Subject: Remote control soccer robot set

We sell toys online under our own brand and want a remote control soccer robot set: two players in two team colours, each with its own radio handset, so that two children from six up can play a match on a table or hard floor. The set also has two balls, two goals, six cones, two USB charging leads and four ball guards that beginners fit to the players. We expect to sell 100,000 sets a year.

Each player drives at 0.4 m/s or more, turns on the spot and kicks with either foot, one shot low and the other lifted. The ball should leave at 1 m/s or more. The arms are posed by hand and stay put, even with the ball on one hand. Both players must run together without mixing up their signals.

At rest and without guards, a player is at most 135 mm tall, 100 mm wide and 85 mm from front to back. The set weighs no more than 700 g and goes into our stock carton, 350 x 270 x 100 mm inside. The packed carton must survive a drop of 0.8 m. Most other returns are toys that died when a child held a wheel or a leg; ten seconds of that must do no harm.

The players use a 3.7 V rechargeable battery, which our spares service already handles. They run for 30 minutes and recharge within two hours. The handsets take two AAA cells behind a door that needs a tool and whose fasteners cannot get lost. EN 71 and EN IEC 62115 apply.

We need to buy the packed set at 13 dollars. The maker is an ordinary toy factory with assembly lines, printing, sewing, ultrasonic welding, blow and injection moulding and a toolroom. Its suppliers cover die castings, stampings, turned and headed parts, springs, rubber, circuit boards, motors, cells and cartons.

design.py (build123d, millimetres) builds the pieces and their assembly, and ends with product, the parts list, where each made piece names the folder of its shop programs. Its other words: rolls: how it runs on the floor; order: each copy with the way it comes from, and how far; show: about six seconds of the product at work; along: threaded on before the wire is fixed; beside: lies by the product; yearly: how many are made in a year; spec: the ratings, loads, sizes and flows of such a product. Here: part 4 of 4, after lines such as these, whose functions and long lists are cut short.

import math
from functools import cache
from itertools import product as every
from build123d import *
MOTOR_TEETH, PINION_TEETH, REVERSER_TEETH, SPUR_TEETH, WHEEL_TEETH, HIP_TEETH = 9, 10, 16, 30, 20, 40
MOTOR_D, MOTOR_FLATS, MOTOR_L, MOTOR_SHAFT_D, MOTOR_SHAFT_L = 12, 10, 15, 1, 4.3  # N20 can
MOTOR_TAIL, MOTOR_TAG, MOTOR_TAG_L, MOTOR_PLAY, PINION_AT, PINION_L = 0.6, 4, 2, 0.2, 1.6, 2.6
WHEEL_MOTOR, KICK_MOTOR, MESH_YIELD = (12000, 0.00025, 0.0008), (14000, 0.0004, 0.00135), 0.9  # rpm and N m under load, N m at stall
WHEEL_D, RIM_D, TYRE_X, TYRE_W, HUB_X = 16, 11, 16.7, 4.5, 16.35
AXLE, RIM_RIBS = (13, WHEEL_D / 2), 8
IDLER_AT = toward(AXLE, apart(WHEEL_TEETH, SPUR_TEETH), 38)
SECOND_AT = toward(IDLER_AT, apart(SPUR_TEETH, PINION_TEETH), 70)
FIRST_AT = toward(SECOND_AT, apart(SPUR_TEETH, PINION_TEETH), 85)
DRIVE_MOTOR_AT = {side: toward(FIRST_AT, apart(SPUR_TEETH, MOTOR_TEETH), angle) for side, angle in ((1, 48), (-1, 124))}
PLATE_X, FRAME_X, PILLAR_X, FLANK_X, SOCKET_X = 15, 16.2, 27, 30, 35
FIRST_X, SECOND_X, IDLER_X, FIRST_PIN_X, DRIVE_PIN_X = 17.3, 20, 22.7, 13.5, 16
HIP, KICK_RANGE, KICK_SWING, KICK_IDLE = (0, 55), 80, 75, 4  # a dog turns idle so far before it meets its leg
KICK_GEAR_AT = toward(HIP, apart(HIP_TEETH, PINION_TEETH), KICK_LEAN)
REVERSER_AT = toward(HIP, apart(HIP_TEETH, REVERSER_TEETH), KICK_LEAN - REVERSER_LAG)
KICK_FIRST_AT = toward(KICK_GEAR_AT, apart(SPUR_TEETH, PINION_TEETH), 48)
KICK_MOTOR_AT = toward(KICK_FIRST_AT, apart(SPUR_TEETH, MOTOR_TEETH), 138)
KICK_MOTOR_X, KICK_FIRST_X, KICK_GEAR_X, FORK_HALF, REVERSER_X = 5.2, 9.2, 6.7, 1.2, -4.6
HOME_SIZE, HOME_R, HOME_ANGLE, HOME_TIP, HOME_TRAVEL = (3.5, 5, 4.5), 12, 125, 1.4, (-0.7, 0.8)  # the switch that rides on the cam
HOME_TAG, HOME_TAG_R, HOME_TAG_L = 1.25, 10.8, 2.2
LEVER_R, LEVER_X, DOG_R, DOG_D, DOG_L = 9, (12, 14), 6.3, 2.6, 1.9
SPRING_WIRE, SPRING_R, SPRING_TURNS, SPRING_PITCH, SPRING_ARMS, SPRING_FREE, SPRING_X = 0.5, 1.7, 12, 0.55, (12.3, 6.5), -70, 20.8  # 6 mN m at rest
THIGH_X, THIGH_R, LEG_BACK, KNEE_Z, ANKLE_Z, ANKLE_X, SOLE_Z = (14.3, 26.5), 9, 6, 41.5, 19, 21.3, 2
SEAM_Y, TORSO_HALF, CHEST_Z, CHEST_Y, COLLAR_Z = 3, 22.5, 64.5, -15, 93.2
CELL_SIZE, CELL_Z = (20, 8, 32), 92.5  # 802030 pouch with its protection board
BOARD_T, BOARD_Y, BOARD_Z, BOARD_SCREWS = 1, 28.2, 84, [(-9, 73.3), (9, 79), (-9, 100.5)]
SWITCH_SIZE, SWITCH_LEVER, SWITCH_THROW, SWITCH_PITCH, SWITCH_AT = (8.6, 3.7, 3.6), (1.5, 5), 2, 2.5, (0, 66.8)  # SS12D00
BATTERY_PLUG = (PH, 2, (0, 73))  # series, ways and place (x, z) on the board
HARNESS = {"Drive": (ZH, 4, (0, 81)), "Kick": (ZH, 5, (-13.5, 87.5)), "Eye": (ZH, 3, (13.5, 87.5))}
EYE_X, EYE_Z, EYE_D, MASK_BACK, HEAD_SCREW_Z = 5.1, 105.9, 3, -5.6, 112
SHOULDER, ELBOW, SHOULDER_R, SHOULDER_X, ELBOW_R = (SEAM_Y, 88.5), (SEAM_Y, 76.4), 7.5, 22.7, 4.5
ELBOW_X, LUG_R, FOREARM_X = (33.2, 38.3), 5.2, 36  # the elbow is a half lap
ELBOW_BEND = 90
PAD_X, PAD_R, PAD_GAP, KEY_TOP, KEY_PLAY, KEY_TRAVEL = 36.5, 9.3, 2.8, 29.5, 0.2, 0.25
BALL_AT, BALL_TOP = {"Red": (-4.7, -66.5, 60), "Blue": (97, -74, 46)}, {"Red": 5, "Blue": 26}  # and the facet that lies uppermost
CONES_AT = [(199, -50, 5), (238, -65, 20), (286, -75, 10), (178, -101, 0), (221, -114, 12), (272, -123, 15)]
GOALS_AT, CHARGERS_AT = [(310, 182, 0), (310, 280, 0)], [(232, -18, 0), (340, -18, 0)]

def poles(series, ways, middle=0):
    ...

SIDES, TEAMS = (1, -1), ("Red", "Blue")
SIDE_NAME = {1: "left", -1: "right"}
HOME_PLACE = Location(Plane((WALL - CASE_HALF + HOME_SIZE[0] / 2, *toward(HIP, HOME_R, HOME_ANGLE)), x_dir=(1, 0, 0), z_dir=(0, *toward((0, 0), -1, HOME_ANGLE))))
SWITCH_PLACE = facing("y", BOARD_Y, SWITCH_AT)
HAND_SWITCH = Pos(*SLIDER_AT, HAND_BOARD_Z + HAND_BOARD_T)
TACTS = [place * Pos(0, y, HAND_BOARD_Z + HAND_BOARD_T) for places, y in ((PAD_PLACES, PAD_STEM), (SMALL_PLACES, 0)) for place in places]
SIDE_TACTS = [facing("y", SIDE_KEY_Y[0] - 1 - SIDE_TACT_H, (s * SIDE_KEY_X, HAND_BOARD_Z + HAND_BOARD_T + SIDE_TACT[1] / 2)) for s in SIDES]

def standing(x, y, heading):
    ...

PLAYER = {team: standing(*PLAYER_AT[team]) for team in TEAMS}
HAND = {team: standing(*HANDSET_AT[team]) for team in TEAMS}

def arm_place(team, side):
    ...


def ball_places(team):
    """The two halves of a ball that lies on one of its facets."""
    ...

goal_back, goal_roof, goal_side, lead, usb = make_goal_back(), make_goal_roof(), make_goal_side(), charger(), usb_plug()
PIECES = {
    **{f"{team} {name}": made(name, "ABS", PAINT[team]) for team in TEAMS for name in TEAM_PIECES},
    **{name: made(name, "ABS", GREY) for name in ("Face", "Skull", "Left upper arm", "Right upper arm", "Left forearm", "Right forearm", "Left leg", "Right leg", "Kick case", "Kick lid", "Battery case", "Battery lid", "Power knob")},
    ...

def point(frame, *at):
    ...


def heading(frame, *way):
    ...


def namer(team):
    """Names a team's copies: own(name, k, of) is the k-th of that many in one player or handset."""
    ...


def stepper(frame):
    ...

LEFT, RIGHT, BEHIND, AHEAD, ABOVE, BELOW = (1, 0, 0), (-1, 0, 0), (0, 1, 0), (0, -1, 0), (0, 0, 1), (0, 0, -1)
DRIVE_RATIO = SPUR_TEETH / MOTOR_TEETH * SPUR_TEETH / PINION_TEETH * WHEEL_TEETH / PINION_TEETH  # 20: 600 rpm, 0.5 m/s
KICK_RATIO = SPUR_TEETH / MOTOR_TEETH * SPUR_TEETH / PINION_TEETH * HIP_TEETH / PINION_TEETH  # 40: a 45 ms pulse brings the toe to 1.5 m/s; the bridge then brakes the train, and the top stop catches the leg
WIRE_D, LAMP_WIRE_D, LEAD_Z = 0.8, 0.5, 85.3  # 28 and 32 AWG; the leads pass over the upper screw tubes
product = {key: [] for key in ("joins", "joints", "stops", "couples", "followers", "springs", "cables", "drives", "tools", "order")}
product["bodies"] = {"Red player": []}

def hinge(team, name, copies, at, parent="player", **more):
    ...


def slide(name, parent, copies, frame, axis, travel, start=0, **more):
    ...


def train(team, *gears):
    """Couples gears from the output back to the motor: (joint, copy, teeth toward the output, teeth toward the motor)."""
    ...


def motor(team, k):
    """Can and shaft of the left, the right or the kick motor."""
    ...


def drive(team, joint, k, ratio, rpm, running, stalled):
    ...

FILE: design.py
def player_mechanism(team):
    own, frame, joins = namer(team), PLAYER[team], product["joins"]
    rotor = lambda k: [motor(team, k)[1], own("Pinion", k, 3)]
    for k, side in enumerate(SIDES):
        hand, Hand = SIDE_NAME[side], SIDE_NAME[side].title()
        wheel, idler, first, second = own("Wheel", k, 2), own("Idler", k, 2), own("Cluster gear", k, 5), own("Cluster gear", k + 2, 5)
        hinge(team, f"{hand} wheel", [wheel, own("Tyre", k, 2)], (side * TYRE_X, *AXLE))
        hinge(team, f"{hand} idler", [idler], (side * IDLER_X, *IDLER_AT))
        hinge(team, f"{hand} second gear", [second], (side * SECOND_X, *SECOND_AT))
        hinge(team, f"{hand} first gear", [first], (side * FIRST_X, *FIRST_AT))
        hinge(team, f"{hand} rotor", rotor(k), (side * PLATE_X, *DRIVE_MOTOR_AT[side]))
        train(team, (f"{hand} wheel", wheel, 0, WHEEL_TEETH), (f"{hand} idler", idler, SPUR_TEETH, SPUR_TEETH), (f"{hand} second gear", second, PINION_TEETH, SPUR_TEETH),
              (f"{hand} first gear", first, PINION_TEETH, SPUR_TEETH), (f"{hand} rotor", own("Pinion", k, 3), MOTOR_TEETH, 0))
        drive(team, f"{hand} wheel", k, DRIVE_RATIO, *WHEEL_MOTOR)

        # The two kick levers turn opposite ways: one dog lifts its leg while the other backs away.
        limb, shoe, lever = own(f"{Hand} leg"), own(f"{hand} boot"), own("Kick lever", k, 2)
        hinge(team, f"{hand} kick", [own(("Hip gear", "Cam gear")[k]), lever], (side * LEVER_X[0], *HIP), axis=RIGHT, **({"range": [-KICK_RANGE - KICK_IDLE, KICK_RANGE + KICK_IDLE]} if side > 0 else {}))
        hinge(team, f"{hand} hip", [limb, shoe], (side * SPRING_X, *HIP), axis=RIGHT, range=[0, KICK_RANGE])
        product["followers"].append({"joint": f"{team} {hand} hip", "between": [limb, lever], "toward": -1})
        product["stops"] += [{"joint": f"{team} {hand} hip", "at": end, "between": [limb, own(f"{hand} cover")]} for end in (0, KICK_RANGE)]
        half, z = SPRING_TURNS * SPRING_PITCH / 2, HIP[1] - SPRING_R
        product["springs"].append({"copy": own("Return spring", k, 2), "from": [f"{team} player", point(frame, side * SPRING_X - half, SPRING_ARMS[0], z)], "to": [f"{team} {hand} hip", point(frame, side * SPRING_X + half, -SPRING_ARMS[1], z)]})
        product["tools"].append({"on": shoe, "at": point(frame, side * ANKLE_X, -20, 8), "payload_kg": 0.005})

        upper, fore, posed = own(f"{Hand} upper arm"), own(f"{Hand} forearm"), arm_place(team, side)
        rings, screws = ([own(name, n, 4) for n in (k, k + 2)] for name in ("Friction ring", "Peg screw"))
        hinge(team, f"{hand} shoulder", [upper, screws[0], rings[0]], (side * SHOULDER_X, *SHOULDER), axis=RIGHT, holds_by=[rings[0], own("chest")])  # turns all round
        hinge(team, f"{hand} elbow", [fore, screws[1], rings[1]], (side * ELBOW_X[1], *ELBOW), f"{hand} shoulder", frame=posed, axis=RIGHT, range=[0, ELBOW_BEND], holds_by=[rings[1], upper])
        joins += [[own("Tyre", k, 2), wheel, "press"], [limb, shoe, "snap"], [own("Eye lamp", k, 2), own("mask"), "glue"], [own("Glide", k, 2), own("base"), "glue"]]
        joins += [[own("Gear pin", n, 7), own(f"{hand} frame"), "press"] for n in range(3 * k, 3 * k + 3)]

    kick_gear, reverser, first = own("Kick gear"), own("Reverser"), own("Cluster gear", 4, 5)
    hinge(team, "kick gear", [kick_gear], (0, *KICK_GEAR_AT), axis=RIGHT)
    hinge(team, "reverser", [reverser], (0, *REVERSER_AT), axis=RIGHT)
    hinge(team, "kick first gear", [first], (KICK_FIRST_X, *KICK_FIRST_AT), axis=RIGHT)
    hinge(team, "kick rotor", rotor(2), (KICK_MOTOR_X, *KICK_MOTOR_AT), axis=RIGHT)
    train(team, ("left kick", own("Hip gear"), 0, HIP_TEETH), ("kick gear", kick_gear, PINION_TEETH, SPUR_TEETH), ("kick first gear", first, PINION_TEETH, SPUR_TEETH), ("kick rotor", own("Pinion", 2, 3), MOTOR_TEETH, 0))
    train(team, ("kick gear", kick_gear, 0, PINION_TEETH), ("reverser", reverser, REVERSER_TEETH, REVERSER_TEETH), ("right kick", own("Cam gear"), HIP_TEETH, 0))
    drive(team, "left kick", 2, KICK_RATIO, *KICK_MOTOR)
    slide(f"{team} home switch", f"{team} player", [own("Home plunger")], frame * HOME_PLACE, BELOW, HOME_TRAVEL[1], HOME_TRAVEL[0])
    product["followers"].append({"joint": f"{team} home switch", "between": [own("Home plunger"), own("Cam gear")], "toward": -1})
    joins += [[pin, own("Kick case"), "press"] for pin in (own("Gear pin", 6, 7), own("Kick pin"), own("Reverser pin"))] + [[own("Home switch"), own("Kick case"), "glue"]]
    slide(f"{team} power switch", f"{team} player", [own("Power switch lever"), own("Power knob")], frame * SWITCH_PLACE, RIGHT, SWITCH_THROW, holds_by=[own("Power switch lever"), own("Power switch")])
    joins += [[*rotor(k), "press"] for k in range(3)]
    joins += [[own("Battery case"), own("Battery lid"), "weld"], [own("Battery case"), own("backpack"), "snap"], [own("Thread insert"), own("backpack"), "press"],
              [own("Lithium cell"), own("Battery lid"), "glue"],  # a pad of double-sided tape
              [own("Power switch"), own("Receiver board"), "solder"]]
    for name, mate in (("Battery", "socket"), *((name, "plug") for name in HARNESS)):
        joins += [[own(f"{name} header"), own("Receiver board"), "solder"], [own(f"{name} {mate}"), own(f"{name} header"), "press"]]


def player_cables(team):
    def lead(d, colour, *way):
        """way: points, each with the direction in which the lead runs there."""
        product["cables"].append({"d": d, "finish": f"{colour} plastic", "through": [[f"{team} player", point(PLAYER[team], *at), heading(PLAYER[team], *run)] for at, run in way]})

    def pole(name, k):
        series, ways, (x, z) = HARNESS[name]
        return poles(series, ways, x)[k], BOARD_Y - BOARD_T - series[4], z

    def coil(side, k, end):
        """One turn in the back shell's buttress, then into the plug."""
        low, high = side * (17.6 + 0.9 * k), side * (16.2 + 0.9 * k)
        return [((low, 15.6, LEAD_Z), BEHIND), ((low, 19.4, LEAD_Z + 4), ABOVE), ((high, 15, 96), AHEAD), ((high, 10.8, 92), BELOW), ((end[0], end[1] - 3, end[2]), BEHIND), (end, BEHIND)]

    # Each lead lies in a loop, so that the plugs go in while the backpack is held 35 mm off the torso.
    for k, colour in enumerate(("red", "black")):
        for side in SIDES:
            y, z = DRIVE_MOTOR_AT[side]
            tag, x, z = side * (PLATE_X - MOTOR_L - MOTOR_TAG_L), -side * (4.6, 5.7)[k], z + (MOTOR_TAG, -MOTOR_TAG)[k]
            past = y + (0 if k == 0 else -3 if side < 0 else 3)  # round the post behind the motor
            route = [((tag, y, z), (-side, 0, 0)), *([((x, past, z + 5), ABOVE)] if k else [])]
            route += [((x, (21 + y) / 2, 51), AHEAD)] if side > 0 else []
            end, up, out = pole("Drive", k if side > 0 else 3 - k), -side * (2.5, 4)[k], -side * (7.4, 8.4)[k]
            loop = [((out, 23.3, 78), ABOVE), ((out, 23.3, 98), ABOVE), (((out + end[0]) / 2, 23.3, 98 + abs(out - end[0]) / 2), (side, 0, 0)), ((end[0], 23.3, 98), BELOW), ((end[0], end[1] - 3, end[2] + 3), BELOW)]
            lead(WIRE_D, colour, *route, ((up, 18.5, 58), ABOVE), ((up, 18.5, 66), ABOVE), *loop, (end, BEHIND))
        x, y = KICK_MOTOR_X - MOTOR_L - MOTOR_TAG_L, KICK_MOTOR_AT[0] + (MOTOR_TAG, -MOTOR_TAG)[k]
        lead(WIRE_D, colour, ((x, y, KICK_MOTOR_AT[1]), (-1, 0, 4)), ((x - 0.5 - 0.9 * k, y + 4, LEAD_Z), BEHIND), *coil(-1, k, pole("Kick", 4 - k)))
        x, y, z = (HOME_PLACE * Pos(-HOME_SIZE[0] / 2 - HOME_TAG_L, (HOME_TAG, -HOME_TAG)[k], HOME_R - HOME_TAG_R)).position
        lead(LAMP_WIRE_D, ("white", "black")[k], ((x, y, z), ABOVE), ((x - 0.3, -6.4 - k, 79), ABOVE), ((-14.1 - 0.8 * k, -1, LEAD_Z), BEHIND), ((-14.1 - 0.8 * k, 6.5, LEAD_Z), BEHIND), *coil(-1, k + 2, pole("Kick", 1 - k)))
        series, ways, (_, z) = BATTERY_PLUG
        x, y = poles(series, ways)[k], BOARD_Y + series[4]
        lead(WIRE_D, colour, ((x, y, z), BEHIND), ((x, y + 2.7, CELL_Z - CELL_SIZE[2] / 2), ABOVE))
    for k, (side, way) in enumerate(every((-1, 1), (-1, 1))):
        x, anode = 0.9 * (k - 1.5), side == way
        lead(LAMP_WIRE_D, ("black", "red")[anode], ((side * EYE_X + way * 1.2, MASK_BACK + 5, EYE_Z), BEHIND), ((x, SEAM_Y, 98), BELOW), ((x, SEAM_Y, 91.8), BELOW), ((x, SEAM_Y + 2.5, 89.5), BEHIND),
             ((x + 4, 10.5 - 0.7 * k, 89.5), LEFT), ((12, 10.5 - 0.7 * k, 89.3), LEFT), *coil(1, k, pole("Eye", 1 + side * anode)))

def player_order(team):
    own, put, groups = namer(team), stepper(PLAYER[team]), []
    out = {1: LEFT, -1: RIGHT}

    def group(name, *steps):
        groups.append({"group": f"{team} {name}", "steps": list(steps)})
        return f"@{team} {name}"

    def several(name, ks, of, way, travel=20):
        return put(*(own(name, k, of) for k in ks), way=way, travel=travel)

    motors = [group(f"motor {k + 1}", put(*motor(team, k)), several("Pinion", [k], 3, way)) for k, way in enumerate((LEFT, RIGHT, LEFT))]
    frames, trains, legs, arms = [], [], [], []
    for k, side in enumerate(SIDES):
        hand, Hand, way = SIDE_NAME[side], SIDE_NAME[side].title(), out[side]
        frames.append(group(f"{hand} frame", put(own(f"{hand} frame")), put(motors[k], way=out[-side])))
        wheel = group(f"{hand} wheel", put(own("Wheel", k, 2)), several("Tyre", [k], 2, out[-side]))
        three = range(3 * k, 3 * k + 3)
        trains += [several("Gear pin", three, 7, way), put(wheel, way=way), put(own("wheel arch", k), way=way), several("Cluster gear", [k], 5, way), several("Cluster gear", [k + 2], 5, way),
                   several("Idler", [k], 2, way), put(own(f"{hand} cover"), way=way), several("Frame screw", three, 8, way)]
        limb = group(f"{hand} leg", put(own(f"{Hand} leg")), put(own(f"{hand} boot"), way=BELOW), several("Return spring", [k], 2, BEHIND))
        legs += [several("Kick lever", [k], 2, way), put(limb, way=way)]
        arm = group(f"{hand} arm", put(own(f"{Hand} upper arm")), several("Friction ring", [k + 2], 4, way), put(own(f"{Hand} forearm"), way=way),
                    several("Friction ring", [k], 4, out[-side]), several("Peg screw", [k, k + 2], 4, out[-side]))
        arms.append(put(arm, way=BEHIND))
    base = group("base", put(own("base")), several("Glide", [0, 1], 2, BELOW))
    tower = group("drive unit", put(frames[1]), put(base, way=LEFT, travel=40), put(frames[0], way=LEFT, travel=50), several("Frame screw", [6, 7], 8, LEFT), put(own("Shaft"), way=LEFT, travel=60), *trains)
    kick = group("kick unit", put(own("Kick case")), put(own("Home switch"), own("Home plunger"), way=LEFT), put(own("Kick pin"), own("Gear pin", 6, 7), way=LEFT), put(own("Cam gear"), way=LEFT),
                 put(motors[2], way=LEFT), put(own("Reverser"), way=LEFT), put(own("Reverser pin"), way=LEFT), put(own("Hip shaft"), way=LEFT, travel=50), put(own("Hip gear"), way=LEFT),
                 put(own("Kick gear"), way=LEFT), several("Cluster gear", [4], 5, LEFT), put(own("Kick lid"), way=LEFT), several("Shell screw", range(3), 7, LEFT), *legs)
    eyes = group("eyes", put(own("mask")), several("Eye lamp", [0, 1], 2, BEHIND))
    head = group("head", put(own("Face")), put(eyes, way=BEHIND), put(own("Skull"), way=BEHIND), put(own("Head screw"), way=BEHIND))
    board = group("receiver", put(own("Receiver board")), put(own("Power switch"), own("Power switch lever"), way=BEHIND), put(own("Battery header"), way=BEHIND),
                  put(*(own(f"{name} header") for name in HARNESS), way=AHEAD), put(own("Power knob"), way=BEHIND))
    pack = group("backpack", put(own("backpack")), put(own("Thread insert"), way=AHEAD), put(board, way=AHEAD, travel=40), several("Board screw", range(3), 3, AHEAD), put(*(own(f"{name} plug") for name in HARNESS), way=AHEAD, travel=10))
    battery = group("battery", put(own("Battery lid")), put(own("Battery socket"), way=BEHIND), put(own("Lithium cell"), way=BEHIND), put(own("Battery screw"), way=BEHIND), put(own("Battery case"), way=BEHIND))
    whole = group("player", put(own("chest")), put(kick, way=BEHIND, travel=45), put(head, way=BEHIND), *arms, put(own("back shell"), way=BEHIND), several("Collar screw", range(2), 2, BEHIND, 30),
                  put(tower, way=BEHIND, travel=75), put(pack, way=BEHIND, travel=35), several("Shell screw", range(3, 7), 7, BEHIND, 50), put(battery, way=BEHIND))
    product["order"] += [*groups, put(whole, way=ABOVE if team != TEAMS[0] else None, travel=130)]


def handset(team):
    own, frame, put, body = namer(team), HAND[team], stepper(HAND[team]), f"{team} handset"
    keys = [(name, own(key, k), own(plunger, n, of), own(switch, n, of), place) for name, key, k, switch, plunger, n, of, place in (
        *((name, "pad key", k, "Tact switch", "Tact plunger", k, 6, TACTS[k]) for k, name in enumerate(("forward", "back", "turn left", "turn right"))),
        *((name, "small key", k, "Tact switch", "Tact plunger", k + 4, 6, TACTS[k + 4]) for k, name in enumerate(("slow", "fast"))),
        *((name, "shoulder key", k, "Side switch", "Side plunger", k, 2, SIDE_TACTS[k]) for k, name in enumerate(("right shot", "left shot"))))]
    contacts, cells = [own("Cell contact", k, 4) for k in range(4)], [own("AAA cell", k, 2) for k in range(2)]
    springs, minus = [own("Cell spring", k, 2) for k in range(2)], (contacts[2], contacts[1])
    screws, door_screws = [own("Handset screw", k, 4) for k in range(4)], [own("Door screw", k, 2) for k in range(2)]
    board, switch, lever, switches = own("Handset board"), own("Handset switch"), own("Handset switch lever"), [key[3] for key in keys]
    slide(body, "Red player", [own("handset top"), own("handset bottom"), own("handset door"), board, switch, *switches, *contacts, *springs, *cells, *screws, *door_screws], frame, ABOVE, 130, loose=True)
    for name, key, plunger, case, place in keys:
        slide(f"{team} {name} key", body, [key, plunger], frame * place, BELOW, KEY_TRAVEL, holds_by=[plunger, case])
    slide(f"{team} handset switch", body, [own("slider"), lever], frame * HAND_SWITCH, RIGHT, SWITCH_THROW, holds_by=[lever, switch])
    product["joins"] += [[part, board, "solder"] for part in (switch, *switches, *contacts)] + [[spring, plate, "solder"] for spring, plate in zip(springs, minus)]
    product["order"] += [
        *({"group": f"{team} minus pole {k + 1}", "steps": [put(minus[k]), put(springs[k], way=way)]} for k, way in enumerate((LEFT, RIGHT))),
        {"group": f"{team} transmitter", "steps": [put(board), *(put(case, plunger, way=ABOVE) for _, _, plunger, case, _ in keys), put(switch, lever, way=ABOVE), put(own("slider"), way=ABOVE),
                                                   put(contacts[0], contacts[3], way=BELOW), *(put(f"@{team} minus pole {k}", way=BELOW) for k in (1, 2))]},
        {"group": body, "steps": [put(own("handset top")), put(*(key[1] for key in keys), way=BELOW), put(f"@{team} transmitter", way=BELOW), put(own("handset bottom"), way=BELOW),
                                  put(*screws, way=BELOW), put(*cells, way=BELOW), put(own("handset door"), way=BELOW), put(*door_screws, way=BELOW)]},
        put(f"@{body}", way=ABOVE, travel=130)]


def ball(team):
    halves, place = [f"{team} ball half-{k}" for k in (1, 2)], ball_places(team)[0]
    slide(f"{team} ball", "Red player", halves, standing(*BALL_AT[team][:2], 0), ABOVE, 130, loose=True)
    product["joins"].append([*halves, "glue"])
    product["order"] += [{"group": f"{team} ball", "steps": [{"put": halves[1:]}, stepper(place)(halves[0], way=ABOVE)]}, {"put": [f"@{team} ball"], "from": ABOVE, "travel": 130}]


def goal(k):
    frame, name = standing(*GOALS_AT[k]), f"goal {k + 1}"
    put, sides, spans = stepper(frame), [f"Goal side-{2 * k + n}" for n in (1, 2)], [f"Goal back-{k + 1}", f"Goal roof-{k + 1}"]
    slide(name, "Red player", sides + spans, frame, ABOVE, 130, loose=True)
    product["joins"] += [[span, side, "snap"] for span in spans for side in sides]
    product["order"] += [{"group": name, "steps": [put(sides[1]), *(put(panel, way=LEFT) for panel in (*spans, sides[0]))]}, put(f"@{name}", way=ABOVE, travel=160)]


def charging_lead(k):
    name, copies = f"charger {k + 1}", [f"Charger-{k + 1}", f"USB plug-{k + 1}"]
    slide(name, "Red player", copies, standing(*CHARGERS_AT[k]), ABOVE, 130, loose=True)
    product["order"].append({"put": copies, "from": ABOVE, "travel": 130})


def shot(side):
    move = {}
    for team, foot in zip(TEAMS, (side, -side)):
        near, far = SIDE_NAME[foot], SIDE_NAME[-foot]
        move |= {f"{team} left kick": foot * KICK_SWING, f"{team} {far} shoulder": 40, f"{team} {near} shoulder": -35, f"{team} {far} elbow": 50}
    return [{"move": move, "seconds": 1}, {"move": dict.fromkeys(move, 0), "seconds": 0.8}]


def copies_in(steps):
    return [name for step in steps for name in (copies_in(step["steps"]) if "steps" in step else step["put"]) if name[0] != "@"]


# Electrics of a player. VBAT: 3.7 V from the 400 mAh protected cell through its keyed PH socket (2 A), 0.6 A mean and 2 A with all
# three motors stalled, which the controller prevents by cutting both wheel motors during a kick pulse. +3V0: MCP1700 regulator, 30 mA, behind the power switch; it feeds controller and radio and wakes the bridges,
# so the switch stops everything. Left and right motor (0.5 A): a DRV8837 bridge (1.8 A) each on VBAT, 100 nF against sparks, a PTC
# fuse that holds 0.2 A and trips on a blocked wheel, and 28 AWG leads to the four-way drive plug (1 A). Kick motor (1 A, in timed
# pulses): a third bridge, and 28 AWG leads to the five-way kick plug. Home switch: a controller input, on 32 AWG leads to the same plug;
# it is shut on one side of home and open on the other, so after each kick, and at switch-on, the motor creeps back until it changes.
# Eye lamps: 3 mA each from a controller pin, on four 32 AWG leads through the neck to the three-way eye plug. There are no brakes or
# encoders. The battery is unscrewed and unlatched, and its socket pushed onto the charger's lead.
# Handset: 3 V, 20 mA from two AAA cells between plates and springs on its board, through its slide switch; it has no leads.
for team in TEAMS:
    start = len(product["order"])
    player_order(team)
    if team != TEAMS[0]:
        slide(f"{team} player", "Red player", [], PLAYER[team], ABOVE, 130, loose=True)
    player_mechanism(team)
    player_cables(team)
    moving = {name for copies in product["bodies"].values() for name in copies}
    product["bodies"][f"{team} player"] = [name for name in copies_in(product["order"][start:]) if name not in moving]
for k, team in enumerate(TEAMS):
    ball(team)
    handset(team)
    goal(k)
    charging_lead(k)
LOOSE = [*(f"Cone-{k + 1}" for k in range(len(CONES_AT))), *(f"{team} {hand} guard-1" for team in TEAMS for hand in SIDE_NAME.values())]

product = {
    "name": "Radio-controlled soccer robot, twin set", "yearly": 100000, "pieces": PIECES, **product, "beside": LOOSE,
    "order": [*product["order"], {"put": LOOSE, "from": ABOVE, "travel": 60}],
    "rolls": {"along": AHEAD, "wheels": [["Red left wheel", "Tyre-1"], ["Red right wheel", "Tyre-2"]]},
    "show": [{"light": True, "move": {"roll": 25}, "seconds": 1}, *shot(1), *shot(-1), {"move": {"roll": 0}, "seconds": 1}],
    "spec": {"grams": 595, "volts": 3.7, "run_hours": 0.5},
}
